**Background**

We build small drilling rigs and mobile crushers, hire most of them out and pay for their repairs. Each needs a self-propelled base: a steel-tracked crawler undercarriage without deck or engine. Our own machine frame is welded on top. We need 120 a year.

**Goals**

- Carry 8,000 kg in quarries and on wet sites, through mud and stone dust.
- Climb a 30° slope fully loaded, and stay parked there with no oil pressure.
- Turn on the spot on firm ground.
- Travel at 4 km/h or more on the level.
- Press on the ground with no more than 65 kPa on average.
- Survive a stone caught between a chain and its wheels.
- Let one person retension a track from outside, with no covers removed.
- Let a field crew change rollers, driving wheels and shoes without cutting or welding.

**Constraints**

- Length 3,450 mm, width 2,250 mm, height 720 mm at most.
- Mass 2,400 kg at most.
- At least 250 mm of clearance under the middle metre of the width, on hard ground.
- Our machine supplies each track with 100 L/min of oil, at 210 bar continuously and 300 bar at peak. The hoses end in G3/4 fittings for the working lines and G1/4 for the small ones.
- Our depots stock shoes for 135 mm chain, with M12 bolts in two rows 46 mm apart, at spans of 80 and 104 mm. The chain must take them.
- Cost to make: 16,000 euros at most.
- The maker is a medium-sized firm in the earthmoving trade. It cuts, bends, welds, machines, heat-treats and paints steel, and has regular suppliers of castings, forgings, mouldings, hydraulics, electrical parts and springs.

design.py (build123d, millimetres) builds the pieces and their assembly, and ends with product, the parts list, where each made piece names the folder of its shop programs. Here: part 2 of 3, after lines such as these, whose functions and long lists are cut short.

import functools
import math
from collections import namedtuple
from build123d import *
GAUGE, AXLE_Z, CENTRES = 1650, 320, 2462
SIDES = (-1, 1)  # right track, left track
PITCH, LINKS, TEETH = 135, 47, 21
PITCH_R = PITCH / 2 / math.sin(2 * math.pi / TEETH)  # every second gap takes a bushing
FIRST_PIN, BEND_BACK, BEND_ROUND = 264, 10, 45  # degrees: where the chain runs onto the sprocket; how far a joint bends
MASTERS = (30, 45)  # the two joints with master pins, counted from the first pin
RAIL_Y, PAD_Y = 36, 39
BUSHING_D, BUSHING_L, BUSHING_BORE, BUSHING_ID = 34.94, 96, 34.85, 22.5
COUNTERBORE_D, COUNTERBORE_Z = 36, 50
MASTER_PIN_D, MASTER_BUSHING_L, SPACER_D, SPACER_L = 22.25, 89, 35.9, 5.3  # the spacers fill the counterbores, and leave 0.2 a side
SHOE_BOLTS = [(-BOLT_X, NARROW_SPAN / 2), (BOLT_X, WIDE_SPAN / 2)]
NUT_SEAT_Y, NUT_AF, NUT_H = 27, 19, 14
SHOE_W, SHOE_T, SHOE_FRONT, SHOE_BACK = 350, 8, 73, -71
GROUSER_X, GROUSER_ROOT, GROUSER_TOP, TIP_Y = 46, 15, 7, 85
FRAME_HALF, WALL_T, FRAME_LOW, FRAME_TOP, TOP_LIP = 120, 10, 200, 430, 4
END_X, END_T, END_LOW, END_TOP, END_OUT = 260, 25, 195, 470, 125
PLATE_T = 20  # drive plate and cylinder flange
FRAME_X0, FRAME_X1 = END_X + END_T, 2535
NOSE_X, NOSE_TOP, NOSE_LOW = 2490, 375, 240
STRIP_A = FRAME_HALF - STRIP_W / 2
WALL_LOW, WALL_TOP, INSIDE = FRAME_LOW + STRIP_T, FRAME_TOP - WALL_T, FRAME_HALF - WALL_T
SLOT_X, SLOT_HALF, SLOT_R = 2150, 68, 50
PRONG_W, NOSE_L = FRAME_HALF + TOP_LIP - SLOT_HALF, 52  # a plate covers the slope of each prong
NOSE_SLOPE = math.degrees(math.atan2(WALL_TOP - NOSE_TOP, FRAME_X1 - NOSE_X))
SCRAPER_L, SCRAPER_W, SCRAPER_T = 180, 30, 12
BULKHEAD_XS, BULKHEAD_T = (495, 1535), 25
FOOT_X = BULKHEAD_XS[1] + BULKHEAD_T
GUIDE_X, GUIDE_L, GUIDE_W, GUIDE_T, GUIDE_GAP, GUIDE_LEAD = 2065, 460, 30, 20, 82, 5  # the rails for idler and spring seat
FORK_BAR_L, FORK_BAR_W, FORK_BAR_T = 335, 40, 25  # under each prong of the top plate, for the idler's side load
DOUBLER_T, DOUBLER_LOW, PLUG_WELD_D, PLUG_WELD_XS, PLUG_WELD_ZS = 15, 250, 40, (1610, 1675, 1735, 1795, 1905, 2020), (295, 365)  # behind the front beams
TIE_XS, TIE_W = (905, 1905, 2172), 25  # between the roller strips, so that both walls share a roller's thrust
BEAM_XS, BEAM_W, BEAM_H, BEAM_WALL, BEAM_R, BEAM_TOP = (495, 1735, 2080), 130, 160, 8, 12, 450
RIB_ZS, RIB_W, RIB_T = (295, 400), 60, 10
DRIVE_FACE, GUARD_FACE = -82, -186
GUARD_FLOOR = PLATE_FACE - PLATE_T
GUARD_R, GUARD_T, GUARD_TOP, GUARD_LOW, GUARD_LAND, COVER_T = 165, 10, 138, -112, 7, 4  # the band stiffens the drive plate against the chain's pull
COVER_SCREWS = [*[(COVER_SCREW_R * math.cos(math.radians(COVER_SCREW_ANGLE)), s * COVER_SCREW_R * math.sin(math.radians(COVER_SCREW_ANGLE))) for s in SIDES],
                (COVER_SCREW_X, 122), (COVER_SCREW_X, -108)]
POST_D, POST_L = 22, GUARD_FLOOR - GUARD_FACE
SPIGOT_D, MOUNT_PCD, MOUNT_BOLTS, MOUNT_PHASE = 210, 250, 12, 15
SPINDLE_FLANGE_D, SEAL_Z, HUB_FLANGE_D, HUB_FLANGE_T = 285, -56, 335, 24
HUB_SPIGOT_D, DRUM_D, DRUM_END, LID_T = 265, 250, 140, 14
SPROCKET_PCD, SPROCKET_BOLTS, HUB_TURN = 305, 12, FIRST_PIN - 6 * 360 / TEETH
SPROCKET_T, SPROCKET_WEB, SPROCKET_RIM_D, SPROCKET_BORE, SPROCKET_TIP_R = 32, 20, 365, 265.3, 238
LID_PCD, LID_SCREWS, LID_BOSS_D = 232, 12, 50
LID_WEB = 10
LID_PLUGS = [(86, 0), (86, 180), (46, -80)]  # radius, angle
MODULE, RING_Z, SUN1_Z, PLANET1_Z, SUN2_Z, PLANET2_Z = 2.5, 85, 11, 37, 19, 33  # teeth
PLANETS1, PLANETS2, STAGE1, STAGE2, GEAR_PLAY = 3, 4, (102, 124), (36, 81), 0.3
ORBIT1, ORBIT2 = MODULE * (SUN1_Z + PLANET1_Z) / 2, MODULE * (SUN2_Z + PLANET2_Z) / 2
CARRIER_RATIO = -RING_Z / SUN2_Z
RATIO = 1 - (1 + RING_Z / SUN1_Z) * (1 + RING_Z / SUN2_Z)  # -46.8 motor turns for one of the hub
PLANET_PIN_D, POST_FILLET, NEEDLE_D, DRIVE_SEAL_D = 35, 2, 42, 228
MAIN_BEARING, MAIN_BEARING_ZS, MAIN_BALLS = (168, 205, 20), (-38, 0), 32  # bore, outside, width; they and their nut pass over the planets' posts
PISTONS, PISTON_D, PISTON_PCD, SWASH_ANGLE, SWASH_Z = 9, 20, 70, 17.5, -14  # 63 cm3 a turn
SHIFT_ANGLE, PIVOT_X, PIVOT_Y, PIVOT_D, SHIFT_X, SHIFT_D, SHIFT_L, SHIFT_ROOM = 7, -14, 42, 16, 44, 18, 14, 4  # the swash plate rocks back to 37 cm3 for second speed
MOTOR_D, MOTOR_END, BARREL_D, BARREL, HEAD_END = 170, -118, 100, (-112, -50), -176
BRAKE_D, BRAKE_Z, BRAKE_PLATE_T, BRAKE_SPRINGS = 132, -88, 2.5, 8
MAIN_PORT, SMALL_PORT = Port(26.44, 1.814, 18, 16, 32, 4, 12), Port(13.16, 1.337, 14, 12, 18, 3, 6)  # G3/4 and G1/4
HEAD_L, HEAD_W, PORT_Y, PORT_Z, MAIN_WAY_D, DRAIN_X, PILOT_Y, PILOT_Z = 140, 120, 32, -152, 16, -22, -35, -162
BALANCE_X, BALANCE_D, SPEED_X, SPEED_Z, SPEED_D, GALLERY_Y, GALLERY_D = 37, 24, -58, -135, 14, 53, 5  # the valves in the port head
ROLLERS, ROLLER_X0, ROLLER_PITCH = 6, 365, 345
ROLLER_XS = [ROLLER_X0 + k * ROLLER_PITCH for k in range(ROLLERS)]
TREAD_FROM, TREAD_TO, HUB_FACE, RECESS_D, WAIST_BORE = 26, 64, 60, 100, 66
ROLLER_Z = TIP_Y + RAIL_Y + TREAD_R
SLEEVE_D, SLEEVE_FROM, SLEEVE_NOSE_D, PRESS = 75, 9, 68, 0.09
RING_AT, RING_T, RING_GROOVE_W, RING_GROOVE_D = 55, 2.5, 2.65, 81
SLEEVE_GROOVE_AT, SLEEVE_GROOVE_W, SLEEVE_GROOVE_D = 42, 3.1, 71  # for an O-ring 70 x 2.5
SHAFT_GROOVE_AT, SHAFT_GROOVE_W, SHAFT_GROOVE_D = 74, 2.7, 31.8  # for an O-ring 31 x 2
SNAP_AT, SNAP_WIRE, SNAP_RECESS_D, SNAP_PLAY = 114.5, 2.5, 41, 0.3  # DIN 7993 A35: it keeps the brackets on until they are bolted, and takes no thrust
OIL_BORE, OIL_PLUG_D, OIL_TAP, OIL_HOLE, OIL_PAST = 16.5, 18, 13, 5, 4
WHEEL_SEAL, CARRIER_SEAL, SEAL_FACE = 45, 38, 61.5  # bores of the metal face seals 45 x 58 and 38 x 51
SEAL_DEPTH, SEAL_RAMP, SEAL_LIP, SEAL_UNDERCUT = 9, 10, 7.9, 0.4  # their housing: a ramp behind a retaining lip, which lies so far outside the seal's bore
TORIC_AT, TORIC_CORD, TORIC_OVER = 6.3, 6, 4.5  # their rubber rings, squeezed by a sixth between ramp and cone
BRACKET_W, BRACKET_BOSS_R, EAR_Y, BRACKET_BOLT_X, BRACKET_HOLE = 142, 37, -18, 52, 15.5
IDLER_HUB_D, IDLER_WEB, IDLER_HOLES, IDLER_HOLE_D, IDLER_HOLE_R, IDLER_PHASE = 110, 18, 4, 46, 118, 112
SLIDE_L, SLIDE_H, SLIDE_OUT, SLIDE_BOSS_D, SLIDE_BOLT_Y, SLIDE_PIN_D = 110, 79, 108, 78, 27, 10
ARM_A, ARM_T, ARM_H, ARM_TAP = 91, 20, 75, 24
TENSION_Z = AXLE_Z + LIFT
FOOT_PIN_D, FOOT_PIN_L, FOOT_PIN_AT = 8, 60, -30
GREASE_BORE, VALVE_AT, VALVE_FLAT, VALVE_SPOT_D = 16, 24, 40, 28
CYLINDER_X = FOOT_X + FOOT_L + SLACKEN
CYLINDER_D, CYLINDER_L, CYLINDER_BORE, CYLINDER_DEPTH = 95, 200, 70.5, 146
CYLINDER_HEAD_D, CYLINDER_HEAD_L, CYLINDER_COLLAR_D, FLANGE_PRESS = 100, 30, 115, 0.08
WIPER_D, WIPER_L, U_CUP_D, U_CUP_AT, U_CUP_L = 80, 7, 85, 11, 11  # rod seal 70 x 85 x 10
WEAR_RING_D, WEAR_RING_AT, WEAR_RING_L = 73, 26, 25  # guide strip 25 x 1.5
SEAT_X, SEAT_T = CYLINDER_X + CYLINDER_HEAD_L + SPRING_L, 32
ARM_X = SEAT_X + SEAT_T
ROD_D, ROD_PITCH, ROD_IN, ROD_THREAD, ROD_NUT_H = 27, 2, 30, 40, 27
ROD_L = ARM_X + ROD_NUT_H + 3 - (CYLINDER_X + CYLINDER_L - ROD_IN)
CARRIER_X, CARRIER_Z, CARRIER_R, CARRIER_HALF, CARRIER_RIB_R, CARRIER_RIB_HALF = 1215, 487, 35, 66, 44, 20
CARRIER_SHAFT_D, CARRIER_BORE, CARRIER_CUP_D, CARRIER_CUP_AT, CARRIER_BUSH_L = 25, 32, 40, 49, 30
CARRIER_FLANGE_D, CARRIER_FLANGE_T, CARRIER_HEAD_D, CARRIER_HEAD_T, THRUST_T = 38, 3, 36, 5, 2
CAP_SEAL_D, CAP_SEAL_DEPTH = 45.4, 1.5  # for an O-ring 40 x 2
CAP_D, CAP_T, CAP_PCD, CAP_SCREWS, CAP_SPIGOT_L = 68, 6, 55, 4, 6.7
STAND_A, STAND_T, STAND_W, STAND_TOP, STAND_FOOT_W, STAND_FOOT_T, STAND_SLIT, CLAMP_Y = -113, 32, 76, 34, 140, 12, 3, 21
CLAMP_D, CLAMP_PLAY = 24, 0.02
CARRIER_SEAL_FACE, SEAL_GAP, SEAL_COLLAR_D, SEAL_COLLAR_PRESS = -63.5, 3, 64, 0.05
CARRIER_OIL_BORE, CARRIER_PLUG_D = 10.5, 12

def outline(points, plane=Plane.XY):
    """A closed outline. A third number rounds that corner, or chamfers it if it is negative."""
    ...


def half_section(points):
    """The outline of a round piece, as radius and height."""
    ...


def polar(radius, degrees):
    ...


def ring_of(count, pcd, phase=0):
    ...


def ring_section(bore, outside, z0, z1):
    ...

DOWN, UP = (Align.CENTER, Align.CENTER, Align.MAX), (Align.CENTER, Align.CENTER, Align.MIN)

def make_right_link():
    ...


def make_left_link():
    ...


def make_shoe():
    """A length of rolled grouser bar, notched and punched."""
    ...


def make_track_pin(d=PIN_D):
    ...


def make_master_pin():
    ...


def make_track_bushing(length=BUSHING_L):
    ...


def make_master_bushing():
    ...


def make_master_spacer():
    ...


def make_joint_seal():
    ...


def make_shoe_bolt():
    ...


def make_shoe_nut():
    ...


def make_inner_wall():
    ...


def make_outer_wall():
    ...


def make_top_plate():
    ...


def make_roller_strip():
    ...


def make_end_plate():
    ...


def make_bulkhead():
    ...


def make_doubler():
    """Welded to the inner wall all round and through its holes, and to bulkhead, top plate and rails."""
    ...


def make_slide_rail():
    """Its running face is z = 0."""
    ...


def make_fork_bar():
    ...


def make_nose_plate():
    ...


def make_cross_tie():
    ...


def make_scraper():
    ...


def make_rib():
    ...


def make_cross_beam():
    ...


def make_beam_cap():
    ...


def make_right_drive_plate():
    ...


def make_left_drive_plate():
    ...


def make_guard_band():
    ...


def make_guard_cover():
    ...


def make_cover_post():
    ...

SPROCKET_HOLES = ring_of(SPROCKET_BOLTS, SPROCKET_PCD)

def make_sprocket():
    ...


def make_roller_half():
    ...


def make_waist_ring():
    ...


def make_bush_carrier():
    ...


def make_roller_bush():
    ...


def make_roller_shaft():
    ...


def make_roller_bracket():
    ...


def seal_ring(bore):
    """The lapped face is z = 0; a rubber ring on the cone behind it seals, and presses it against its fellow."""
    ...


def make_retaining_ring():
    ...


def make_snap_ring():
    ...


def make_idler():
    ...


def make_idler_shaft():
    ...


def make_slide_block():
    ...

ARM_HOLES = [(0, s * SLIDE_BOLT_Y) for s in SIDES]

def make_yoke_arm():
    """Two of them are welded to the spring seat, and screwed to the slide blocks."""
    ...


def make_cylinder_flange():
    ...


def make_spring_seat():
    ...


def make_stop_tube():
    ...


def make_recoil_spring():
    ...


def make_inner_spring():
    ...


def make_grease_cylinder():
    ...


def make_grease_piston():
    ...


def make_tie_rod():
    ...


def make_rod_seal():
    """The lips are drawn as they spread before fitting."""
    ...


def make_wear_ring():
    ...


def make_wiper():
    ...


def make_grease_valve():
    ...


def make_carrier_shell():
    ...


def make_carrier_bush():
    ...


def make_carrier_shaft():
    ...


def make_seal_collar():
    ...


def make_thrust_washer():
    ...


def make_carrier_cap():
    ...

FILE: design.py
def stand_outline():
    low = FRAME_TOP - CARRIER_Z
    half = [(STAND_FOOT_W / 2, low), (STAND_FOOT_W / 2, low + STAND_FOOT_T), (STAND_W / 2, low + STAND_FOOT_T, 10), (STAND_W / 2, STAND_TOP, 4)]
    return outline([*half, *[(-p[0], *p[1:]) for p in reversed(half)]])


def make_carrier_stand():
    with BuildPart() as stand:
        extrude(stand_outline(), STAND_T, dir=(0, 0, 1))
        with BuildSketch():
            Circle(CLAMP_D / 2)
            Rectangle(STAND_SLIT, STAND_TOP, align=(Align.CENTER, Align.MIN))
        extrude(amount=STAND_T, mode=Mode.SUBTRACT)
        with Locations(Plane((STAND_W / 2, CLAMP_Y, STAND_T / 2), z_dir=(1, 0, 0))):
            CounterBoreHole(11 / 2, 9, 11, STAND_W / 2)
            Hole(5, STAND_W)  # M10
    return stand.part


# ---- Travel drive, bought complete: axial-piston motor
def gear_outline(teeth, addendum=0.8, dedendum=1.1, play=GEAR_PLAY):
    """Involute teeth of 20 degrees, one of them on +x; the flanks are drawn as two flats"""
    pitch_r, pressure = MODULE * teeth / 2, math.radians(20)
    base, points = pitch_r * math.cos(pressure), []
    involute = lambda a: math.tan(a) - a
    half = lambda r: math.degrees((math.pi * MODULE / 2 - play) / (2 * pitch_r) + involute(pressure) - involute(math.acos(min(base / r, 1))))
    flank = [(r, half(r)) for r in (pitch_r - dedendum * MODULE, pitch_r, pitch_r + addendum * MODULE)]
    if flank[0][0] < base - 1:
        flank[0] = (flank[0][0], flank[1][1] * 0.9)
    for k in range(teeth):
        points += [polar(r, k * 360 / teeth - a) for r, a in flank] + [polar(r, k * 360 / teeth + a) for r, a in reversed(flank)]
    return outline(points)


def gear_at(teeth, z, **sizes):
    return Pos(0, 0, z) * gear_outline(teeth, **sizes)


POSTS = ring_of(PLANETS2, 2 * ORBIT2)
FIRST_PINS = ring_of(PLANETS1, 2 * ORBIT1)
SPINDLE_END, NUT_Z, SWASH_BACK = STAGE2[0] - 2, MAIN_BEARING_ZS[1] + MAIN_BEARING[2], 8
HEAD_SCREWS, HEAD_FLANGE_T, DOWEL_D, DOWEL_L = ring_of(6, 157), 5, 6, 9
VALVE_DOWELS, BRAKE_DOWELS = ring_of(2, 88), ring_of(2, 124, 22.5)
PIVOTS = [(PIVOT_X, s * PIVOT_Y, SWASH_BACK) for s in SIDES]


def dowel_holes(places, z):
    return [Pos(x, y, z) * Cylinder(DOWEL_D / 2, DOWEL_L, mode=Mode.PRIVATE) for x, y in places]


def gallery(*points):
    """A small oil way; its drillings and their plugs are drawn as one bent passage"""
    with BuildPart(mode=Mode.PRIVATE) as way:
        with BuildLine() as path:
            FilletPolyline(*points, radius=GALLERY_D) if len(points) > 2 else Line(*points)
        with BuildSketch(Plane(points[0], z_dir=Vector(points[1]) - points[0])):
            Circle(GALLERY_D / 2)
        sweep(path=path.wire())
    return way.part


def make_drive_spindle():
    seat, gap, release, shift = MAIN_BEARING[0] / 2, SEAL_Z - 1.5, BRAKE_Z - 9, SWASH_BACK + SHIFT_L + 1
    with BuildPart() as spindle:
        revolve(half_section([(MOTOR_D / 2, MOTOR_END), (MOTOR_D / 2, DRIVE_FACE - 16), (SPIGOT_D / 2 - 0.05, DRIVE_FACE - 16, -1), (SPIGOT_D / 2 - 0.05, DRIVE_FACE), (SPINDLE_FLANGE_D / 2, DRIVE_FACE, -1),
                              (SPINDLE_FLANGE_D / 2, gap), (DRIVE_SEAL_D / 2, gap), (DRIVE_SEAL_D / 2, gap - SEAL_DEPTH), (seat + 5, gap - SEAL_DEPTH), (seat + 5, MAIN_BEARING_ZS[0]), (seat, MAIN_BEARING_ZS[0]), (seat, SPINDLE_END),
                              (16, SPINDLE_END), (16, 24), (31, 24), (31, SWASH_BACK), (61, SWASH_BACK), (61, BRAKE_Z + 7 * BRAKE_PLATE_T), (BRAKE_D / 2, BRAKE_Z + 7 * BRAKE_PLATE_T), (BRAKE_D / 2, BRAKE_Z - 6),
                              (BRAKE_D / 2 + 6, BRAKE_Z - 6), (BRAKE_D / 2 + 6, MOTOR_END)]), Axis.Z)
        post = half_section([(0, SPINDLE_END - 1), (PLANET_PIN_D / 2 + 3, SPINDLE_END - 1), (PLANET_PIN_D / 2 + 3, SPINDLE_END), (PLANET_PIN_D / 2, SPINDLE_END, POST_FILLET), (PLANET_PIN_D / 2, STAGE2[1] + 2), (0, STAGE2[1] + 2)])
        with Locations(*POSTS):
            add(revolve(post, Axis.Z, mode=Mode.PRIVATE))
        revolve(ring_section(MAIN_BEARING[0] - 2.4, MAIN_BEARING[1], SPINDLE_END - 2, STAGE2[0]), Axis.Z, mode=Mode.SUBTRACT)  # under the nut's thread
        with Locations(*[(x, y, DRIVE_FACE) for x, y in ring_of(MOUNT_BOLTS, MOUNT_PCD, MOUNT_PHASE)]):
            Cylinder(8, 23, align=UP, mode=Mode.SUBTRACT)  # M16
        with Locations(*[(x, y, MOTOR_END) for x, y in HEAD_SCREWS]):
            Cylinder(4, 19, align=UP, mode=Mode.SUBTRACT)  # M8
        with Locations(*[(x, y, STAGE2[1] + 2) for x, y in POSTS]):
            Hole(3, 16)  # M6
        with Locations(*PIVOTS):
            Sphere(PIVOT_D / 2, mode=Mode.SUBTRACT)
        with Locations((SHIFT_X, 0, SWASH_BACK)):
            Cylinder(SHIFT_D / 2, SHIFT_L + SHIFT_ROOM, align=UP, mode=Mode.SUBTRACT)
        add(gallery((SPEED_X, -GALLERY_Y, MOTOR_END), (SPEED_X, -GALLERY_Y, release), (SPEED_X + 10, 10 - GALLERY_Y, release)), mode=Mode.SUBTRACT)  # to the brake's piston
        add(gallery((SPEED_X, GALLERY_Y, MOTOR_END), (SPEED_X, GALLERY_Y, gap), (SPEED_X + 8, GALLERY_Y - 7, shift), (SHIFT_X, GALLERY_Y - 7, shift), (SHIFT_X, 0, shift)), mode=Mode.SUBTRACT)
    return spindle.part


def make_drive_hub():
    seat, gap, face = MAIN_BEARING[1] / 2, SEAL_Z + 1.5, -SPROCKET_T / 2
    rib = (MAIN_BEARING_ZS[0] + MAIN_BEARING[2], MAIN_BEARING_ZS[1])
    with BuildPart() as hub:
        revolve(half_section([(DRIVE_SEAL_D / 2, gap), (SPINDLE_FLANGE_D / 2, gap), (SPINDLE_FLANGE_D / 2, face - HUB_FLANGE_T), (HUB_FLANGE_D / 2, face - HUB_FLANGE_T, -2), (HUB_FLANGE_D / 2, face, -1), (HUB_SPIGOT_D / 2, face),
                              (HUB_SPIGOT_D / 2, face + 26, -2), (DRUM_D / 2, face + 26, 4), (DRUM_D / 2, DRUM_END), (seat, DRUM_END), (seat, rib[1]), (seat - 7, rib[1]), (seat - 7, rib[0]), (seat, rib[0]),
                              (seat, gap + SEAL_DEPTH), (DRIVE_SEAL_D / 2, gap + SEAL_DEPTH)]), Axis.Z)
        extrude(gear_at(RING_Z, SPINDLE_END, addendum=1.1, dedendum=0.8, play=-GEAR_PLAY), DRUM_END - SPINDLE_END, dir=(0, 0, 1), mode=Mode.SUBTRACT)
        with Locations(*[(x, y, face) for x, y in SPROCKET_HOLES]):
            Hole(8, HUB_FLANGE_T)  # M16
        with Locations(*[(x, y, DRUM_END) for x, y in ring_of(LID_SCREWS, LID_PCD, -HUB_TURN)]):
            Hole(3, 18)  # M6
    return hub.part


def make_drive_lid():
    with BuildPart() as lid:
        revolve(half_section([(0, -14), (12, -14), (18, LID_T - LID_WEB), (96, LID_T - LID_WEB, 3), (96, -3), (102, -3), (102, 0), (DRUM_D / 2, 0), (DRUM_D / 2, LID_T, -2), (LID_BOSS_D / 2 + 1.5, LID_T), (LID_BOSS_D / 2, LID_T + 1.5), (0, LID_T + 1.5)]), Axis.Z)
        with Locations(*[(x, y, LID_T) for x, y in ring_of(LID_SCREWS, LID_PCD)]):
            CounterBoreHole(3.3, 5.5, 6.5)
        with Locations(*[(*polar(*plug), LID_T) for plug in LID_PLUGS]):
            Hole(8)  # M16 x 1.5: fill, level and drain
    return lid.part


def main_race(inner):
    bore, outside, wide = MAIN_BEARING
    mid, ball = (bore + outside) / 4, 6
    with BuildPart() as race:
        revolve(ring_section(*((bore, 2 * mid - 7) if inner else (2 * mid + 7, outside)), 0, wide), Axis.Z)
        with Locations((0, 0, wide / 2)):
            Torus(mid, ball - 0.3 if inner else ball + 0.1, mode=Mode.SUBTRACT)
            if inner:
                with PolarLocations(mid, MAIN_BALLS, 360 / MAIN_BALLS / 2):
                    Sphere(ball)
    return race.part


def make_hub_seal():
    """Half of the face seal between hub and spindle, iron and rubber as one"""
    r, deep = DRIVE_SEAL_D / 2, SEAL_DEPTH + SEAL_FACE - HUB_FACE
    with BuildPart() as seal:
        revolve(half_section([(r - 8.5, 0.6), (r - 5, 0), (r - 2, 0), (r - 2, 1.8), (r - 4.5, 2.4), (r, 4), (r, deep - 1), (r - 1, deep), (r - 4, deep), (r - 6.5, deep - 1.5), (r - 8.5, deep - 1.5)]), Axis.Z)
    return seal.part


def make_bearing_nut():
    with BuildPart() as nut:
        revolve(ring_section(MAIN_BEARING[0], 186, 0, 12), Axis.Z)
        with PolarLocations(93, 4):
            Box(8, 12, 12, align=UP, mode=Mode.SUBTRACT)
    return nut.part


def planet(teeth, stage):
    with BuildPart() as gear:
        extrude(gear_at(teeth, stage[0]), stage[1] - stage[0], dir=(0, 0, 1))
        with Locations((0, 0, stage[1])):
            Hole(NEEDLE_D / 2 + 0.03)
    return gear.part


def needle_cage(stage):
    with BuildPart() as cage:
        revolve(ring_section(PLANET_PIN_D, NEEDLE_D, *stage), Axis.Z)
    return cage.part


def thrust_plate(pins, z):
    reach = math.hypot(*pins[0])
    with BuildPart() as plate:
        revolve(ring_section(60, 2 * reach + 50, z, z + 4), Axis.Z)
        with Locations(*[(x, y, z + 4) for x, y in pins]):
            CounterSinkHole(3.3, 6.72, counter_sink_angle=90)
    return plate.part


def make_planet_carrier():
    """The first stage's carrier, with the second stage's sun."""
    with BuildPart() as carrier:
        extrude(gear_at(SUN2_Z, STAGE2[0]), STAGE1[0] - 12 - STAGE2[0], dir=(0, 0, 1))
        with Locations((0, 0, STAGE1[0] - 12)):
            Cylinder(ORBIT1 + 24, 11.5, align=UP)
            with Locations(*FIRST_PINS):
                Cylinder(PLANET_PIN_D / 2, STAGE1[1] - STAGE1[0] + 12.5, align=UP)
        with Locations((0, 0, STAGE1[0])):
            Hole(10.05)
        with Locations(*[(x, y, STAGE1[1] + 0.5) for x, y in FIRST_PINS]):
            Hole(3, 16)  # M6
    return carrier.part


def make_motor_shaft():
    with BuildPart() as shaft:
        revolve(half_section([(0, MOTOR_END - 14), (15, MOTOR_END - 14, -1), (15, 32), (10, 34), (10, STAGE1[0]), (0, STAGE1[0])]), Axis.Z)
        extrude(gear_at(SUN1_Z, STAGE1[0]), STAGE1[1] + 1.8 - STAGE1[0], dir=(0, 0, 1))
    return shaft.part


def make_shaft_bearing():
    with BuildPart() as bearing:
        revolve(ring_section(30.06, 62, 0, 16), Axis.Z)
    return bearing.part


def make_cylinder_barrel():
    with BuildPart() as barrel:
        revolve(ring_section(30, BARREL_D, *BARREL), Axis.Z)
        with Locations(*[(x, y, BARREL[1]) for x, y in ring_of(PISTONS, PISTON_PCD)]):
            CounterBoreHole(5, PISTON_D / 2, BARREL[1] - BARREL[0] - 8)
    return barrel.part


SLIPPER_R, STROKE = 11, PISTON_PCD * math.tan(math.radians(SWASH_ANGLE))
SLIPPER_DROP = SLIPPER_R / math.cos(math.radians(SWASH_ANGLE))


def make_motor_piston():
    with BuildPart() as piston:
        Sphere(SLIPPER_R - 0.05)
        revolve(half_section([(0, 0), (6, 0), (6, -12), (PISTON_D / 2 - 0.03, -13), (PISTON_D / 2 - 0.03, -62), (5, -62), (5, -24), (0, -24)]), Axis.Z)
    return piston.part


def make_swash_plate():
    with BuildPart() as swash:
        revolve(ring_section(36, 112, SWASH_Z - 25, SWASH_BACK), Axis.Z)
        split(bisect_by=Plane((0, 0, SWASH_Z), z_dir=(-math.sin(math.radians(SWASH_ANGLE)), 0, math.cos(math.radians(SWASH_ANGLE)))), keep=Keep.TOP)
        split(bisect_by=Plane((PIVOT_X, 0, SWASH_BACK), z_dir=(-math.sin(math.radians(SHIFT_ANGLE)), 0, math.cos(math.radians(SHIFT_ANGLE)))), keep=Keep.BOTTOM)  # the face it rests on in second speed
        with Locations(*PIVOTS):
            Sphere(PIVOT_D / 2, mode=Mode.SUBTRACT)
    return swash.part


def make_swash_pivot():
    with BuildPart() as ball:
        Sphere(PIVOT_D / 2)
    return ball.part


def make_shift_piston():
    with BuildPart() as piston:
        revolve(half_section([(0, 0), (SHIFT_D / 2 - 0.02, 0, -1), (SHIFT_D / 2 - 0.02, SHIFT_L, -1), (4, SHIFT_L), (4, SHIFT_L + SHIFT_ROOM), (0, SHIFT_L + SHIFT_ROOM)]), Axis.Z)
    return piston.part


def make_valve_plate():
    with BuildPart() as plate:
        revolve(ring_section(36, BARREL_D, MOTOR_END, BARREL[0] - 0.05), Axis.Z)
        with BuildSketch(Plane.XY.offset(MOTOR_END)):
            for start in (25, 205):
                SlotArc(CenterArc((0, 0), PISTON_PCD / 2, start, 130, mode=Mode.PRIVATE), 9)
        extrude(amount=10, mode=Mode.SUBTRACT)
        add(dowel_holes(VALVE_DOWELS, MOTOR_END), mode=Mode.SUBTRACT)
    return plate.part


def brake_plate(bore, outside):
    with BuildPart() as plate:
        revolve(ring_section(bore, outside, 0.02, BRAKE_PLATE_T - 0.02), Axis.Z)
    return plate.part


BRAKE_SPRING_PLACES = ring_of(BRAKE_SPRINGS, 124)


def make_brake_piston():
    with BuildPart() as piston:
        revolve(half_section([(52, MOTOR_END + 2), (BRAKE_D / 2 + 6, MOTOR_END + 2), (BRAKE_D / 2 + 6, BRAKE_Z - 10), (BRAKE_D / 2, BRAKE_Z - 10), (BRAKE_D / 2, BRAKE_Z), (52, BRAKE_Z)]), Axis.Z)
        with Locations(*[(x, y, MOTOR_END) for x, y in BRAKE_SPRING_PLACES]):
            Cylinder(6.2, 18, align=UP, mode=Mode.SUBTRACT)
        add(dowel_holes(BRAKE_DOWELS, MOTOR_END + 3), mode=Mode.SUBTRACT)
    return piston.part


def make_brake_spring():
    with BuildPart() as spring:
        revolve(ring_section(7, 12, 0, 18), Axis.Z)
    return spring.part


MAIN_PORTS = [Plane((HEAD_L / 2, s * PORT_Y, PORT_Z), z_dir=(1, 0, 0)) for s in SIDES]
SMALL_PORTS = [*[Plane((DRAIN_X, s * HEAD_W / 2, PORT_Z), z_dir=(0, s, 0)) for s in SIDES], Plane((-HEAD_L / 2, PILOT_Y, PILOT_Z), z_dir=(-1, 0, 0))]  # two drains, of which the upper is used, and the pilot
BALANCE_PLACE, SPEED_PLACE = (Plane((x, 0, z), x_dir=(1, 0, 0), z_dir=(0, 1, 0)) for x, z in ((BALANCE_X, PORT_Z), (SPEED_X, SPEED_Z)))


def make_port_head():
    """The host's hoses come through the cover's notch to its ports."""
    drain = HEAD_W / 2 - SMALL_PORT.depth + 3
    with BuildPart() as head:
        with Locations((0, 0, MOTOR_END)):
            Cylinder(MOTOR_D / 2, HEAD_FLANGE_T, align=DOWN)
            with Locations(*HEAD_SCREWS):
                Hole(4.5)
            Box(HEAD_L, HEAD_W, MOTOR_END - HEAD_END, align=DOWN)
            Hole(15.03, 15)
        add(dowel_holes([*VALVE_DOWELS, *BRAKE_DOWELS], MOTOR_END), mode=Mode.SUBTRACT)
        for places, port in ((MAIN_PORTS, MAIN_PORT), (SMALL_PORTS, SMALL_PORT)):
            with Locations(*places):
                Hole(port.thread / 2, port.depth)
        with Locations(*MAIN_PORTS):
            Hole(MAIN_WAY_D / 2, HEAD_L / 2 + 10)
        with BuildSketch(Plane.XY.offset(MOTOR_END)):  # to the valve plate's kidneys
            for start in (60, 240):
                SlotArc(CenterArc((0, 0), PISTON_PCD / 2, start, 60, mode=Mode.PRIVATE), 9)
        extrude(amount=PORT_Z - MOTOR_END, mode=Mode.SUBTRACT)
        for place, d in ((BALANCE_PLACE, BALANCE_D), (SPEED_PLACE, SPEED_D)):
            with Locations(place):
                Hole(d / 2)
        add([gallery((BALANCE_X, 0, PORT_Z), (SPEED_X, 0, PORT_Z), (SPEED_X, 0, SPEED_Z)),  # the working pressure, to the speed valve
             gallery((SPEED_X - 2, PILOT_Y, PILOT_Z), (SPEED_X - 2, PILOT_Y, SPEED_Z)),
             *[gallery((SPEED_X, s * GALLERY_Y, SPEED_Z), (SPEED_X, s * GALLERY_Y, MOTOR_END)) for s in SIDES],  # on to the brake and the shift piston
             *[gallery((DRAIN_X, s * drain, PORT_Z), (DRAIN_X, s * drain, MOTOR_END)) for s in SIDES]], mode=Mode.SUBTRACT)
    return head.part


def make_counterbalance_valve():
    """A cartridge with spool, shuttle and reliefs, drawn open and as one"""
    with BuildPart() as valve:
        Cylinder(BALANCE_D / 2, HEAD_W)
        with Locations(*[Plane((0, 0, s * PORT_Y), z_dir=(1, 0, 0)) for s in SIDES]):
            Hole(MAIN_WAY_D / 2)
    return valve.part


def make_speed_valve():
    """A cartridge that passes the working pressure to the brake, and when piloted to the shift piston; drawn as one"""
    with BuildPart() as valve:
        Cylinder(SPEED_D / 2, HEAD_W)
    return valve.part


# ---- Standard parts
def cap_screw(d, length):
    head, key = {6: (10, 5), 8: (13, 6), 10: (16, 8), 12: (18, 10), 16: (24, 14)}[d]
    with BuildPart() as screw:
        revolve(half_section([(0, -length), (d / 2, -length, -0.5), (d / 2, 0), (head / 2, 0), (head / 2, d, -d / 12), (0, d)]), Axis.Z)
        with BuildSketch(Plane.XY.offset(d)):
            RegularPolygon(key / 2, 6, major_radius=False)
        extrude(amount=-0.55 * d, mode=Mode.SUBTRACT)
    return screw.part


def hex_bolt(d, length):
    flats, high = {10: (16, 6.4), 14: (21, 8.8), 16: (24, 10)}[d]
    with BuildPart() as bolt:
        with BuildSketch():
            RegularPolygon(flats / 2, 6, major_radius=False)
        extrude(amount=high)
        revolve(half_section([(0, -length), (d / 2, -length, -0.6), (d / 2, 0), (0, 0)]), Axis.Z)
    return bolt.part


def countersunk_screw(d, length):
    with BuildPart() as screw:
        revolve(half_section([(0, -length), (d / 2, -length), (d / 2, -0.62 * d), (1.12 * d, 0), (0, 0)]), Axis.Z)
        with BuildSketch():
            RegularPolygon({4: 2.5, 6: 4}[d] / 2, 6, major_radius=False)
        extrude(amount=-0.45 * d, mode=Mode.SUBTRACT)
    return screw.part


def make_drive_dowel():
    with BuildPart() as dowel:
        Cylinder(DOWEL_D / 2, DOWEL_L)
    return dowel.part


def make_rod_nut():
    with BuildPart() as nut:
        with BuildSketch():
            RegularPolygon(41 / 2, 6, major_radius=False)
            Circle(ROD_D / 2, mode=Mode.SUBTRACT)
        extrude(amount=ROD_NUT_H)
    return nut.part


def washer(bore, outside, thick):
    with BuildPart() as ring:
        revolve(ring_section(bore, outside, 0, thick), Axis.Z)
    return ring.part


def o_ring(bore, cord):
    with BuildPart() as ring:
        Torus((bore + cord) / 2, cord / 2)
    return ring.part


def socket_plug(d, length, key):
    with BuildPart() as plug:
        Cylinder(d / 2, length, align=DOWN)
        with BuildSketch():
            RegularPolygon(key / 2, 6, major_radius=False)
        extrude(amount=-length / 2, mode=Mode.SUBTRACT)
    return plug.part


def spring_pin(d, length):
    with BuildPart() as pin:
        revolve(ring_section(0.6 * d, d, -length / 2, length / 2), Axis.Z, 345)
    return pin.part


def port_plug(port):
    with BuildPart() as plug:
        Cylinder(port.thread / 2, port.stud, align=DOWN)
        Cylinder(port.collar / 2, port.high, align=UP)
        with BuildSketch(Plane.XY.offset(port.high)):
            RegularPolygon(port.key / 2, 6, major_radius=False)
        extrude(amount=-7, mode=Mode.SUBTRACT)
    return plug.part


# ---- The chain's path: up round the sprocket, forward along the top, down round the idler, back along the floor
WRAP = math.pi * PITCH_R
LOOP, CLOSING = 2 * (WRAP + CENTRES), LINKS // 3


def root(rising, low, high):
    for _ in range(30):
        mid = (low + high) / 2
        low, high = (mid, high) if rising(mid) < 0 else (low, mid)
    return low


def path_point(s, sag):
    s %= LOOP
    if s < WRAP:
        return -PITCH_R * math.sin(s / PITCH_R), AXLE_Z - PITCH_R * math.cos(s / PITCH_R)
    if s < WRAP + CENTRES:
        x = s - WRAP
        near, span = (x, CARRIER_X) if x < CARRIER_X else (CENTRES - x, CENTRES - CARRIER_X)
        t, crown = near / span, CARRIER_Z + CARRIER_R + RAIL_Y + 0.7
        hanging = crown - (crown - AXLE_Z - PITCH_R) * (1 - t) ** 2 - 6.75 * sag * t * (1 - t) ** 2
        return x, max(hanging, AXLE_Z + math.sqrt(max(PITCH_R**2 - near**2, 0)))
    if s < 2 * WRAP + CENTRES:
        angle = (s - WRAP - CENTRES) / PITCH_R
        return CENTRES + PITCH_R * math.sin(angle), AXLE_Z + PITCH_R * math.cos(angle)
    x = LOOP - s
    return x, TIP_Y + (AXLE_Z - PITCH_R - TIP_Y) * max(1 - min(x, CENTRES - x) / (ROLLER_X0 - PITCH), 0)


@functools.cache
def chain_pins(turn=0):
    """The pins' places when the sprocket has turned so far forward; the upper run sags until the loop closes."""
    start = math.radians(270 - FIRST_PIN + turn) * PITCH_R

    def walk(sag):
        s, pins = start, []
        for _ in range(LINKS):
            pins.append(path_point(s, sag))
            s = root(lambda u: math.dist(path_point(u, sag), pins[-1]) - PITCH, s + PITCH - 1, s + PITCH + 6)
        return pins, start + LOOP - s

    return walk(root(lambda sag: walk(sag)[1], 0, 60))[0]


def chain_links(turn=0):
    """Each link's middle, and its angle about y."""
    pins = chain_pins(turn)
    return [((a[0] + b[0]) / 2, (a[1] + b[1]) / 2, math.degrees(math.atan2(a[1] - b[1], b[0] - a[0]))) for a, b in zip(pins, pins[1:] + pins[:1])]


def chain_parent(k):
    """The first link lies in the sprocket's teeth; from it the chain is followed both ways, to where the loop closes."""
    return k - 1 if k < CLOSING else (k + 1) % LINKS


def chain_range(k):
    """What a link's joint allows, measured from where it stands."""
    if not k:
        return -30, 0
    bent = (chain_links()[k][2] - chain_links()[chain_parent(k)][2] + 180) % 360 - 180
    low, high = (-BEND_BACK, BEND_ROUND) if k < CLOSING else (-BEND_ROUND, BEND_BACK)
    return round(low - bent, 1), round(high - bent, 1)


# ---- Places
def track_y(side, across=0):
    return side * (GAUGE / 2 + across)


def axle(side, x, z, way=1):
    """z points outward (way 1) or inward (way -1), x forward."""
    return Pos(x, track_y(side), z) * Rot(-90 * side * way, 0, 0)


def upright(side, x, z, way=1):
    """As axle, but y points up."""
    return Pos(x, track_y(side), z) * Rot(0, 0, 90 + 90 * side * way) * Rot(90, 0, 0)


def standing(side, a0, a1, x=0, z=0):
    """A plate that stands along the track, between two distances across."""
    return Pos(x, max(track_y(side, a0), track_y(side, a1)), z) * Rot(90, 0, 0)


def lengthwise(side, x, z=TENSION_Z):
    """Along the middle of a side frame: z points forward, y up."""
    return Plane((x, track_y(side), z), x_dir=(0, 1, 0), z_dir=(1, 0, 0)).location


def at(z, x=0, y=0):
    return Pos(x, y, z)


FLIP = Rot(180, 0, 0)
ENDS = (Location(), FLIP)


def spun(degrees):
    return Rot(0, 0, degrees)


def planet_places(ring_turn, teeth, count, orbit):
    """Planets in mesh with a ring gear that has turned so far against their carrier."""
    return [at(0, *polar(orbit, a)) * spun(a + (ring_turn - a) * RING_Z / teeth) for a in range(0, 360, 360 // count)]


def piston_places(rotor_turn):
    places = ring_of(PISTONS, PISTON_PCD, rotor_turn)
    return [at(SWASH_Z + x * math.tan(math.radians(SWASH_ANGLE)) - SLIPPER_DROP, x, y) for x, y in places]


def copies(places, piece):
    return [place * piece for place in places]


if __name__ == "__main__":
    links = [Pos(x, track_y(s), z) * Rot(0, angle, 0) * Rot(90, 0, 0) for s in SIDES for x, z, angle in chain_links()]
    bushings = [p * Pos(-PITCH / 2, 0, 0) for p in links]
    pins = [p * Pos(PITCH / 2, 0, 0) for p in links]
    master_bushings = [n for n in range(2 * LINKS) if n % LINKS in MASTERS]
    master_pins = [n - 1 for n in master_bushings]
    shoe_bolts = [p * Pos(x, 0, s * z) * Rot(-90, 0, 0) for p in links for x, z in SHOE_BOLTS for s in SIDES]
    turns = {s: -s * HUB_TURN for s in SIDES}
    drives = [axle(s, 0, AXLE_Z) for s in SIDES]
    hubs = [axle(s, 0, AXLE_Z) * spun(turns[s]) for s in SIDES]
    lids = [p * spun(-HUB_TURN) * at(DRUM_END) for p in hubs]
    cages = [axle(s, 0, AXLE_Z) * spun(turns[s] * CARRIER_RATIO) for s in SIDES]
    rotors = [axle(s, 0, AXLE_Z) * spun(turns[s] * RATIO) for s in SIDES]
    first_planets = [p * q for p, s in zip(cages, SIDES) for q in planet_places(turns[s] * (1 - CARRIER_RATIO), PLANET1_Z, PLANETS1, ORBIT1)]
    second_planets = [p * q for p, s in zip(drives, SIDES) for q in planet_places(turns[s], PLANET2_Z, PLANETS2, ORBIT2)]
    pistons = [p * q for p, s in zip(drives, SIDES) for q in piston_places(turns[s] * RATIO)]
    rollers = [upright(s, x, ROLLER_Z, way) for s in SIDES for x in ROLLER_XS for way in (1, -1)]
    idlers = [axle(s, CENTRES, AXLE_Z, way) for s in SIDES for way in (1, -1)]
    bearings = rollers + idlers
    carriers = [axle(s, CARRIER_X, CARRIER_Z) for s in SIDES]
    posts = [axle(s, x, AXLE_Z + y, -1) * at(-GUARD_FLOOR) for s in SIDES for x, y in COVER_SCREWS]
    cylinders = [lengthwise(s, CYLINDER_X) for s in SIDES]
    feet = [lengthwise(s, FOOT_X) * spun(90 - 90 * s) for s in SIDES]
    seats = [lengthwise(s, SEAT_X) for s in SIDES]

    assembly = Compound(children=[
        *copies([Pos(x, 0, BEAM_TOP - BEAM_H / 2) for x in BEAM_XS], make_cross_beam()),  # Cross beam
        *copies([standing(s, -FRAME_HALF, -INSIDE, x, FRAME_TOP) for s in SIDES for x in BEAM_XS], make_beam_cap()),  # Beam cap
        *copies([standing(s, INSIDE, FRAME_HALF) for s in SIDES], make_outer_wall()),  # Outer wall
        *copies([standing(s, -INSIDE, -FRAME_HALF) for s in SIDES], make_inner_wall()),  # Inner wall
        *copies([Pos(0, track_y(s), WALL_TOP + WALL_T / 2) * Rot(90 + 90 * s, 0, 0) * at(-WALL_T / 2) for s in SIDES], make_top_plate()),  # Top plate
        *copies([Pos(0, track_y(s, way * STRIP_A), FRAME_LOW) for s in SIDES for way in (1, -1)], make_roller_strip()),  # Roller strip
        *copies([Pos(END_X + END_T / 2, track_y(s), 0) * Rot(0, 0, 90 * s) * Rot(90, 0, 0) * at(-END_T / 2) for s in SIDES], make_end_plate()),  # End plate

        *copies([Pos(x, track_y(s), 0) * Rot(0, 0, 90) * Rot(90, 0, 0) for s in SIDES for x in BULKHEAD_XS], make_bulkhead()),  # Bulkhead
        *copies([Pos(GUIDE_X, track_y(s, way * (INSIDE - GUIDE_W / 2)), AXLE_Z) * end * at(GUIDE_GAP / 2) for s in SIDES for way in (1, -1) for end in ENDS], make_slide_rail()),  # Slide rail
        *copies([Pos(GUIDE_X, track_y(s, way * (INSIDE - FORK_BAR_W / 2)), WALL_TOP) for s in SIDES for way in (1, -1)], make_fork_bar()),  # Fork bar
        *copies([Pos(NOSE_X, track_y(s, way * (SLOT_HALF + PRONG_W / 2)), WALL_TOP) * Rot(0, NOSE_SLOPE, 0) for s in SIDES for way in (1, -1)], make_nose_plate()),  # Nose plate
        *copies([standing(s, -INSIDE, DOUBLER_T - INSIDE) for s in SIDES], make_doubler()),  # Doubler
        *copies([Pos(x, track_y(s), FRAME_LOW) for s in SIDES for x in TIE_XS], make_cross_tie()),  # Cross tie
        *copies([Pos(SLOT_X - SCRAPER_W / 2, track_y(s), FRAME_TOP) for s in SIDES], make_scraper()),  # Scraper
        *copies([Pos(FRAME_X0, track_y(s, -FRAME_HALF - RIB_W / 2), z) for s in SIDES for z in RIB_ZS], make_rib()),  # Rib
        *copies([standing(-1, GUARD_FLOOR, GUARD_FLOOR, 0, AXLE_Z)], make_right_drive_plate()),  # Right drive plate
        *copies([standing(1, GUARD_FLOOR, GUARD_FLOOR, 0, AXLE_Z)], make_left_drive_plate()),  # Left drive plate
        *copies([standing(s, GUARD_FLOOR, GUARD_FACE, 0, AXLE_Z) for s in SIDES], make_guard_band()),  # Guard band
        *copies([standing(s, GUARD_FACE, GUARD_FACE - COVER_T, 0, AXLE_Z) for s in SIDES], make_guard_cover()),  # Guard cover
        *copies(posts, make_cover_post()),  # Cover post
        *copies([p * at(POST_L + COVER_T) for p in posts], hex_bolt(10, 20)),  # Cover bolt
        *copies(drives, make_drive_spindle()),  # Drive spindle
        *copies(hubs, make_drive_hub()),  # Drive hub
        *copies(lids, make_drive_lid()),  # Drive lid
        *copies([p * at(LID_T - 6.5, x, y) for p in lids for x, y in ring_of(LID_SCREWS, LID_PCD)], cap_screw(6, 20)),  # Lid screw
        *copies([p * at(LID_T, *polar(*plug)) for p in lids for plug in LID_PLUGS], socket_plug(16, 10, 8)),  # Lid plug
        *copies([p * at(z) for p in drives for z in MAIN_BEARING_ZS], main_race(True)),  # Main bearing inner ring
        *copies([p * at(z) for p in hubs for z in MAIN_BEARING_ZS], main_race(False)),  # Main bearing outer ring
        *copies([p * at(NUT_Z) for p in drives], make_bearing_nut()),  # Bearing nut
        *copies([p * at(SEAL_Z) for p in drives], make_hub_seal()),  # Hub seal ring
        *copies([p * at(SEAL_Z) * FLIP for p in drives], make_hub_seal()),  # Spindle seal ring
        *copies(first_planets, planet(PLANET1_Z, STAGE1)),  # First planet
        *copies(second_planets, planet(PLANET2_Z, STAGE2)),  # Second planet
        *copies(first_planets, needle_cage(STAGE1)),  # First needle cage
        *copies(second_planets, needle_cage(STAGE2)),  # Second needle cage
        *copies(cages, thrust_plate(FIRST_PINS, STAGE1[1] + 0.5)),  # First thrust plate
        *copies(drives, thrust_plate(POSTS, STAGE2[1] + 2)),  # Second thrust plate
        *copies([p * at(z, x, y) for s in (0, 1) for p, z, pins in ((cages[s], STAGE1[1] + 4.5, FIRST_PINS), (drives[s], STAGE2[1] + 6, POSTS)) for x, y in pins], countersunk_screw(6, 16)),  # Planet screw
        *copies(cages, make_planet_carrier()),  # Planet carrier
        *copies(rotors, make_motor_shaft()),  # Motor shaft
        *copies([p * at(SWASH_BACK) for p in drives], make_shaft_bearing()),  # Motor bearing
        *copies(rotors, make_cylinder_barrel()),  # Cylinder barrel
        *copies(pistons, make_motor_piston()),  # Motor piston
        *copies(drives, make_swash_plate()),  # Swash plate
        *copies([p * Pos(pivot) for p in drives for pivot in PIVOTS], make_swash_pivot()),  # Swash pivot
        *copies([p * at(SWASH_BACK, SHIFT_X) for p in drives], make_shift_piston()),  # Shift piston
        *copies(drives, make_valve_plate()),  # Valve plate
        *copies([p * at(BRAKE_Z + k * BRAKE_PLATE_T) for p in drives for k in (0, 2, 4, 6)], brake_plate(BARREL_D + 4, BRAKE_D)),  # Brake plate
        *copies([p * at(BRAKE_Z + k * BRAKE_PLATE_T) for p in rotors for k in (1, 3, 5)], brake_plate(BARREL_D, BRAKE_D - 4)),  # Brake disc
        *copies(drives, make_brake_piston()),  # Brake piston
        *copies([p * at(MOTOR_END, x, y) for p in drives for x, y in BRAKE_SPRING_PLACES], make_brake_spring()),  # Brake spring
        *copies(drives, make_port_head()),  # Port head
        *copies([p * BALANCE_PLACE.location for p in drives], make_counterbalance_valve()),  # Counterbalance valve
        *copies([p * SPEED_PLACE.location for p in drives], make_speed_valve()),  # Speed valve
        *copies([p * port.location for p in drives for port in MAIN_PORTS], port_plug(MAIN_PORT)),  # Main port plug
        *copies([p * port.location for p in drives for port in SMALL_PORTS], port_plug(SMALL_PORT)),  # Small port plug
        *copies([p * at(MOTOR_END - HEAD_FLANGE_T, x, y) * FLIP for p in drives for x, y in HEAD_SCREWS], cap_screw(8, 20)),  # Head screw
        *copies([p * at(MOTOR_END, x, y) for p in drives for x, y in VALVE_DOWELS + BRAKE_DOWELS], make_drive_dowel()),  # Drive dowel
        *copies([p * at(GUARD_FLOOR, x, y) * FLIP for p in drives for x, y in ring_of(MOUNT_BOLTS, MOUNT_PCD, MOUNT_PHASE)], hex_bolt(16, 35)),  # Drive bolt
        *copies([p * at(-SPROCKET_T / 2) for p in hubs], make_sprocket()),  # Sprocket
        *copies([p * at(SPROCKET_WEB - SPROCKET_T / 2, x, y) for p in hubs for x, y in SPROCKET_HOLES], washer(17, 30, 3)),  # Sprocket washer
        *copies([p * at(SPROCKET_WEB - SPROCKET_T / 2 + 3, x, y) for p in hubs for x, y in SPROCKET_HOLES], cap_screw(16, 45)),  # Sprocket screw
        *copies(rollers, make_roller_half()),  # Roller half
        *copies(rollers[::2], make_waist_ring()),  # Waist ring
        *copies(rollers[::2], make_roller_shaft()),  # Roller shaft
        *copies(rollers, make_roller_bracket()),  # Roller bracket
        *copies([p * at(SNAP_AT) for p in rollers], make_snap_ring()),  # Snap ring
        *copies([p * Pos(s * BRACKET_BOLT_X, EAR_Y, STRIP_A) * Rot(90, 0, 0) for p in rollers for s in SIDES], hex_bolt(14, 50)),  # Roller bolt
        *copies(bearings, make_bush_carrier()),  # Bush carrier
        *copies([p * at(SLEEVE_FROM) for p in bearings], make_roller_bush()),  # Roller bush
        *copies([p * at(SLEEVE_GROOVE_AT + SLEEVE_GROOVE_W / 2) for p in bearings], o_ring(70, 2.5)),  # Carrier O ring
        *copies([p * at(SHAFT_GROOVE_AT + SHAFT_GROOVE_W / 2) for p in bearings], o_ring(31, 2)),  # Shaft O ring
        *copies([p * at(RING_AT + 0.05) for p in bearings], make_retaining_ring()),  # Retaining ring
        *copies([p * at(SEAL_FACE) * FLIP for p in bearings], seal_ring(WHEEL_SEAL)),  # Turning seal ring
        *copies([p * at(SEAL_FACE) for p in bearings], seal_ring(WHEEL_SEAL)),  # Standing seal ring
        *copies([p * at(SEAL_FACE + way * TORIC_AT) for p in bearings for way in SIDES], o_ring(WHEEL_SEAL + TORIC_OVER, TORIC_CORD)),  # Toric ring
        *copies([*[p * at(FRAME_HALF) for p in rollers[::2]], *[p * at(SLIDE_OUT) for p in idlers[::2]]], socket_plug(OIL_PLUG_D, 10, 8)),  # Oil plug
        *copies([Pos(CENTRES, track_y(s), AXLE_Z) * Rot(0, -IDLER_PHASE, 0) * Rot(90, 0, 0) for s in SIDES], make_idler()),  # Idler
        *copies(idlers[::2], make_idler_shaft()),  # Idler shaft
        *copies(idlers, make_slide_block()),  # Slide block
        *copies([p * at(-ARM_A) * Rot(0, 90, 0) for p in idlers[::2]], spring_pin(SLIDE_PIN_D, 80)),  # Spring pin
        *copies([lengthwise(s, ARM_X, AXLE_Z) * at(0, way * ARM_A) for s in SIDES for way in SIDES], make_yoke_arm()),  # Yoke arm
        *copies([lengthwise(s, CENTRES + SLIDE_L / 2, AXLE_Z) * at(0, way * ARM_A + x, y) for s in SIDES for way in SIDES for x, y in ARM_HOLES], cap_screw(12, 130)),  # Block screw
        *copies(seats, make_spring_seat()),  # Spring seat
        *copies([p * FLIP for p in seats], make_stop_tube()),  # Stop tube
        *copies([p * at(CYLINDER_HEAD_L) for p in cylinders], make_recoil_spring()),  # Recoil spring
        *copies([p * at(CYLINDER_L) for p in cylinders], make_inner_spring()),  # Inner spring
        *copies(cylinders, make_grease_cylinder()),  # Grease cylinder
        *copies([p * at(CYLINDER_HEAD_L - PLATE_T) for p in cylinders], make_cylinder_flange()),  # Cylinder flange
        *copies([p * at(U_CUP_AT) for p in cylinders], make_rod_seal()),  # Rod seal
        *copies([p * at(WEAR_RING_AT) for p in cylinders], make_wear_ring()),  # Wear ring
        *copies(cylinders, make_wiper()),  # Wiper
        *copies([p * at(CYLINDER_L - ROD_IN) for p in cylinders], make_tie_rod()),  # Tie rod
        *copies([p * at(SEAT_T) for p in seats], make_rod_nut()),  # Rod nut
        *copies(feet, make_grease_piston()),  # Grease piston
        *copies([p * at(VALVE_AT, VALVE_FLAT) * Rot(0, 90, 0) for p in feet], make_grease_valve()),  # Grease valve
        *copies([p * at(FOOT_PIN_AT) * Rot(90, 0, 0) for p in feet], spring_pin(FOOT_PIN_D, FOOT_PIN_L)),  # Foot pin
        *copies([standing(s, STAND_A, STAND_A + STAND_T, CARRIER_X, CARRIER_Z) for s in SIDES], make_carrier_stand()),  # Carrier stand
        *copies([Pos(CARRIER_X + STAND_W / 2 - 11, track_y(s, STAND_A + STAND_T / 2), CARRIER_Z + CLAMP_Y) * Rot(0, 90, 0) for s in SIDES], cap_screw(10, 50)),  # Clamp screw
        *copies(carriers, make_carrier_shell()),  # Carrier shell
        *copies(carriers, make_carrier_shaft()),  # Carrier shaft
        *copies([p * end * at(-CARRIER_CUP_AT) for p in carriers for end in ENDS], make_carrier_bush()),  # Carrier bush
        *copies(carriers, make_seal_collar()),  # Seal collar
        *copies([p * at(CARRIER_SEAL_FACE) for p in carriers], seal_ring(CARRIER_SEAL)),  # Small turning ring
        *copies([p * at(CARRIER_SEAL_FACE) * FLIP for p in carriers], seal_ring(CARRIER_SEAL)),  # Small standing ring
        *copies([p * at(CARRIER_SEAL_FACE + way * TORIC_AT) for p in carriers for way in (1, -1)], o_ring(CARRIER_SEAL + TORIC_OVER, TORIC_CORD)),  # Small toric ring
        *copies([p * at(STAND_A) * FLIP for p in carriers], socket_plug(CARRIER_PLUG_D, 10, 6)),  # Carrier plug
        *copies([p * at(CARRIER_HALF - CAP_SPIGOT_L - THRUST_T) for p in carriers], make_thrust_washer()),  # Thrust washer
        *copies([p * at(CARRIER_HALF) for p in carriers], make_carrier_cap()),  # Carrier cap
        *copies([p * at(CARRIER_HALF - CAP_SEAL_DEPTH / 2) for p in carriers], o_ring(40, 2)),  # Cap O ring
        *copies([p * at(CARRIER_HALF + CAP_T, x, y) for p in carriers for x, y in ring_of(CAP_SCREWS, CAP_PCD)], countersunk_screw(4, 12)),  # Cap screw
        *copies(links, make_right_link()),  # Right link
        *copies(links, make_left_link()),  # Left link
        *copies([p for n, p in enumerate(bushings) if n not in master_bushings], make_track_bushing()),  # Track bushing
        *copies([p for n, p in enumerate(pins) if n not in master_pins], make_track_pin()),  # Track pin
        *copies([bushings[n] for n in master_bushings], make_master_bushing()),  # Master bushing
        *copies([pins[n] for n in master_pins], make_master_pin()),  # Master pin
        *copies([pins[n] * end * at(COUNTERBORE_Z - SPACER_L) for n in master_pins for end in ENDS], make_master_spacer()),  # Master spacer
        *copies([p * end * at(BUSHING_L / 2) for n, p in enumerate(pins) if n not in master_pins for end in ENDS], make_joint_seal()),  # Joint seal
        *copies(links, make_shoe()),  # Shoe
        *copies([p * at(PAD_Y + SHOE_T) for p in shoe_bolts], make_shoe_bolt()),  # Shoe bolt
        *copies([p * at(NUT_SEAT_Y) for p in shoe_bolts], make_shoe_nut()),  # Shoe nut
    ])

    # ---- What each piece is
    BLACK, SHOE_BLACK, S355 = "#14181a paint", "#292a28 paint", "structural steel S355"
    DRIVE = "hydraulic travel drive, planetary gearbox 46.8:1, piston motor 63/37 cm3 300 bar, spring brake, 11700 N m"
    FACE_SEAL, SMALL_FACE_SEAL = (f"metal face seal {size}, chilled iron on NBR rings" for size in ("45 x 58", "38 x 51"))

    def made(material, finish, *names):
        return {name: {"folder": name.lower().replace(" ", "_"), "material": material, "finish": finish} for name in names}

    def thread(male, d, pitch, start, end):
        return {"male": male, "d": d, "pitch": pitch, "from": list(start), "to": list(end)}

    def stud(d, pitch, length):
        return [thread(True, d, pitch, (0, 0, 0), (0, 0, -length))]

    def tapped(d, pitch, places, z, depth):
        return [thread(False, d, pitch, (x, y, z), (x, y, z + depth)) for x, y in places]

    def bought(name, material="steel C45", finish="blackened steel", **more):
        return {"bought": name, "material": material, "finish": finish, **more}

    def drive_part(finish="steel", material="case-hardening steel 16MnCr5", **more):
        return bought(DRIVE, material, finish, **more)

    pieces = {
        **made(S355, BLACK, "Cross beam", "Beam cap", "Outer wall", "Inner wall", "Top plate", "Roller strip", "End plate", "Bulkhead", "Slide rail", "Fork bar", "Nose plate", "Doubler", "Cross tie", "Scraper", "Rib",
               "Right drive plate", "Left drive plate", "Guard band", "Guard cover", "Cover post", "Carrier stand", "Yoke arm", "Spring seat", "Stop tube", "Grease cylinder", "Cylinder flange"),
        **made(S355, "steel", "Waist ring"),
        **made("steel C45", BLACK, "Sprocket", "Roller half", "Roller bracket", "Slide block", "Carrier shell", "Carrier cap", "Seal collar"),
        **made("bolt steel 23MnB4", BLACK, "Right link", "Left link"),
        **made("alloy steel 42CrMo4", BLACK, "Idler"),  # its casting grade
        **made("alloy steel 42CrMo4", "blackened steel", "Roller shaft", "Idler shaft", "Carrier shaft", "Tie rod", "Track pin", "Master pin"),
        **made("case-hardening steel 16MnCr5", "blackened steel", "Track bushing", "Master bushing", "Master spacer"),
        **made("steel C45", "steel", "Bush carrier"),
        **made("steel C45", "chrome", "Grease piston"),
        **made("phosphor bronze", "bronze", "Roller bush", "Carrier bush", "Thrust washer"),
        **made("spring steel", BLACK, "Recoil spring", "Inner spring"),  # 60Si2CrV bar of 1850 MPa, coiled hot, tempered, ground, peened and preset
        "Shoe": bought("single-grouser track shoe 350, pitch 135, holes 46 x 80/104, of rolled 25MnB bar at 42 HRC, unpainted under bolt heads and links", "bolt steel 23MnB4", SHOE_BLACK),
        "Drive spindle": drive_part(BLACK, "alloy steel 42CrMo4", threads=[*tapped(16, 2, ring_of(MOUNT_BOLTS, MOUNT_PCD, MOUNT_PHASE), DRIVE_FACE, 23), *tapped(8, 1.25, HEAD_SCREWS, MOTOR_END, 19), *tapped(6, 1, POSTS, STAGE2[1] + 2, -16),
                                                                    thread(True, MAIN_BEARING[0], 2, (0, 0, SPINDLE_END - 2), (0, 0, NUT_Z - 1))]),
        "Drive hub": drive_part(BLACK, "ductile iron", threads=[*tapped(16, 2, SPROCKET_HOLES, -SPROCKET_T / 2, -HUB_FLANGE_T), *tapped(6, 1, ring_of(LID_SCREWS, LID_PCD, -HUB_TURN), DRUM_END, -18)]),
        "Drive lid": drive_part(BLACK, "ductile iron", threads=tapped(16, 1.5, [polar(*plug) for plug in LID_PLUGS], LID_T, -LID_WEB)),
        "Planet carrier": drive_part(threads=tapped(6, 1, FIRST_PINS, STAGE1[1] + 0.5, -16)),
        "Bearing nut": drive_part(threads=tapped(MAIN_BEARING[0], 2, [(0, 0)], 0, 12)),
        "Head screw": drive_part("blackened steel", threads=stud(8, 1.25, 20)),
        "Planet screw": drive_part("blackened steel", threads=stud(6, 1, 16)),
        "Port head": drive_part(BLACK, "ductile iron", threads=[thread(False, port.thread, port.pitch, place.origin, place.offset(-port.depth).origin)
                                                                for places, port in ((MAIN_PORTS, MAIN_PORT), (SMALL_PORTS, SMALL_PORT)) for place in places]),
        "Lid screw": drive_part("blackened steel", threads=stud(6, 1, 20)),
        "Lid plug": drive_part("blackened steel", threads=stud(16, 1.5, 10)),
        **{name: drive_part() for name in ("Main bearing inner ring", "Main bearing outer ring", "Drive dowel", "Hub seal ring", "Spindle seal ring", "First planet", "Second planet", "First needle cage", "Second needle cage", "First thrust plate",
                                           "Second thrust plate", "Motor shaft", "Motor bearing", "Cylinder barrel", "Motor piston", "Swash plate", "Swash pivot", "Shift piston", "Brake plate", "Brake piston", "Brake spring",
                                           "Counterbalance valve", "Speed valve")},
        **{name: drive_part("bronze") for name in ("Valve plate", "Brake disc")},
        **{name: bought(f"screw plug DIN908 {size}, steel, hexagon socket {port.key}", finish="zinc steel", threads=stud(port.thread, port.pitch, port.stud))  # they keep dirt out until the host is connected
           for name, port, size in (("Main port plug", MAIN_PORT, "G3/4"), ("Small port plug", SMALL_PORT, "G1/4"))},
        "Oil plug": bought("taper screw plug DIN906 M18x1.5, steel, hexagon socket 8", threads=stud(OIL_PLUG_D, 1.5, 10)),
        "Carrier plug": bought("taper screw plug DIN906 M12x1.5, steel, hexagon socket 6", threads=stud(CARRIER_PLUG_D, 1.5, 10)),
        # Hexagon bolts are of class 10.9 and socket screws of 12.9, and they and the tie rod go in with thread locker; the names leave this out
        "Cover bolt": {"bought": "ISO4017 M10x20", "finish": "zinc steel"},
        "Drive bolt": {"bought": "ISO4017 M16x35", "finish": "blackened steel"},
        "Roller bolt": {"bought": "ISO4017 M14x50", "finish": "blackened steel"},
        "Sprocket screw": {"bought": "ISO4762 M16x45", "finish": "blackened steel"},
        "Sprocket washer": {"bought": "ISO7089 M16", "finish": "zinc steel"},
        "Block screw": {"bought": "ISO4762 M12x130", "finish": "blackened steel"},
        "Clamp screw": {"bought": "ISO4762 M10x50", "finish": "blackened steel"},
        "Cap screw": {"bought": "ISO10642 M4x12", "finish": "blackened steel"},
        "Rod nut": bought("all-metal lock nut DIN 980 V M27 x 2, class 10", threads=[thread(False, ROD_D, ROD_PITCH, (0, 0, 0), (0, 0, ROD_NUT_H))]),
        "Shoe bolt": bought("track bolt M12 x 1.25 x 36, domed head, class 12.9", "alloy steel 42CrMo4", SHOE_BLACK, threads=stud(12, 1.25, 36)),
        "Shoe nut": bought("square track nut M12 x 1.25, class 12", threads=[thread(False, 12, 1.25, (0, 0, 0), (0, 0, -NUT_H))]),
        "Joint seal": bought("conical track joint seal washer 22.6 x 34.4, 2.6 high when free, 2 as fitted", "spring steel"),
        "Turning seal ring": bought(FACE_SEAL, "cast iron", "steel"),
        "Standing seal ring": bought(FACE_SEAL, "cast iron", "steel"),
        "Toric ring": bought(FACE_SEAL, "rubber NBR", "black rubber"),
        "Small turning ring": bought(SMALL_FACE_SEAL, "cast iron", "steel"),
        "Small standing ring": bought(SMALL_FACE_SEAL, "cast iron", "steel"),
        "Small toric ring": bought(SMALL_FACE_SEAL, "rubber NBR", "black rubber"),
        "Carrier O ring": {"bought": "ORING 70x2.5", "material": "rubber NBR"},
        "Shaft O ring": {"bought": "ORING 31x2", "material": "rubber NBR"},
        "Cap O ring": {"bought": "ORING 40x2", "material": "rubber NBR"},
        "Retaining ring": bought("bore circlip of flat wire, 78 x 2.5, groove 81", "spring steel", flexible=True),
        "Snap ring": bought("open round wire snap ring for shaft 35, wire 2.5", "spring steel", flexible=True),
        "Spring pin": bought("slotted spring pin ISO 8752 10 x 80, heavy duty", "spring steel"),
        "Foot pin": bought("slotted spring pin ISO 8752 8 x 60, heavy duty", "spring steel"),
        "Rod seal": bought("hydraulic rod seal 70 x 85 x 10, polyurethane u-cup, 400 bar", "TPU", "blue rubber"),
        "Wear ring": bought("rod guide strip 25 x 1.5 for rod 70, bronze-filled PTFE", "PTFE", "brown plastic", flexible=True),
        "Wiper": bought("rod wiper 70 x 80 x 7, pressed in", "rubber NBR", "black rubber"),
        "Grease valve": bought("track adjuster grease valve M16 x 1.5, with seal, check valve and nipple", finish="zinc steel", threads=stud(16, 1.5, 14)),
    }
    pieces["Tie rod"]["threads"] = [thread(True, ROD_D, ROD_PITCH, (0, 0, 0), (0, 0, ROD_IN + 2)), thread(True, ROD_D, ROD_PITCH, (0, 0, ROD_L), (0, 0, ROD_L - ROD_THREAD))]
    pieces["Grease cylinder"]["threads"] = [thread(False, ROD_D, ROD_PITCH, (0, 0, CYLINDER_L), (0, 0, CYLINDER_L - ROD_IN - 4))]

    # ---- Bodies, joints and the order of assembly, side by side
    bodies, joins, joints, stops, loops, couples, followers, springs, drive_list = {"frame": []}, [], [], [], [], [], [], [], []
    BEAMS = [f"Cross beam-{k + 1}" for k in range(len(BEAM_XS))]
    welding, fitting, tracking = [{"put": BEAMS}], [], []
    FORWARD, BACK, ABOVE, BELOW, ACROSS = (1, 0, 0), (-1, 0, 0), (0, 0, 1), (0, 0, -1), (0, 1, 0)

    def one(name, index):
        return f"{name}-{index + 1}"
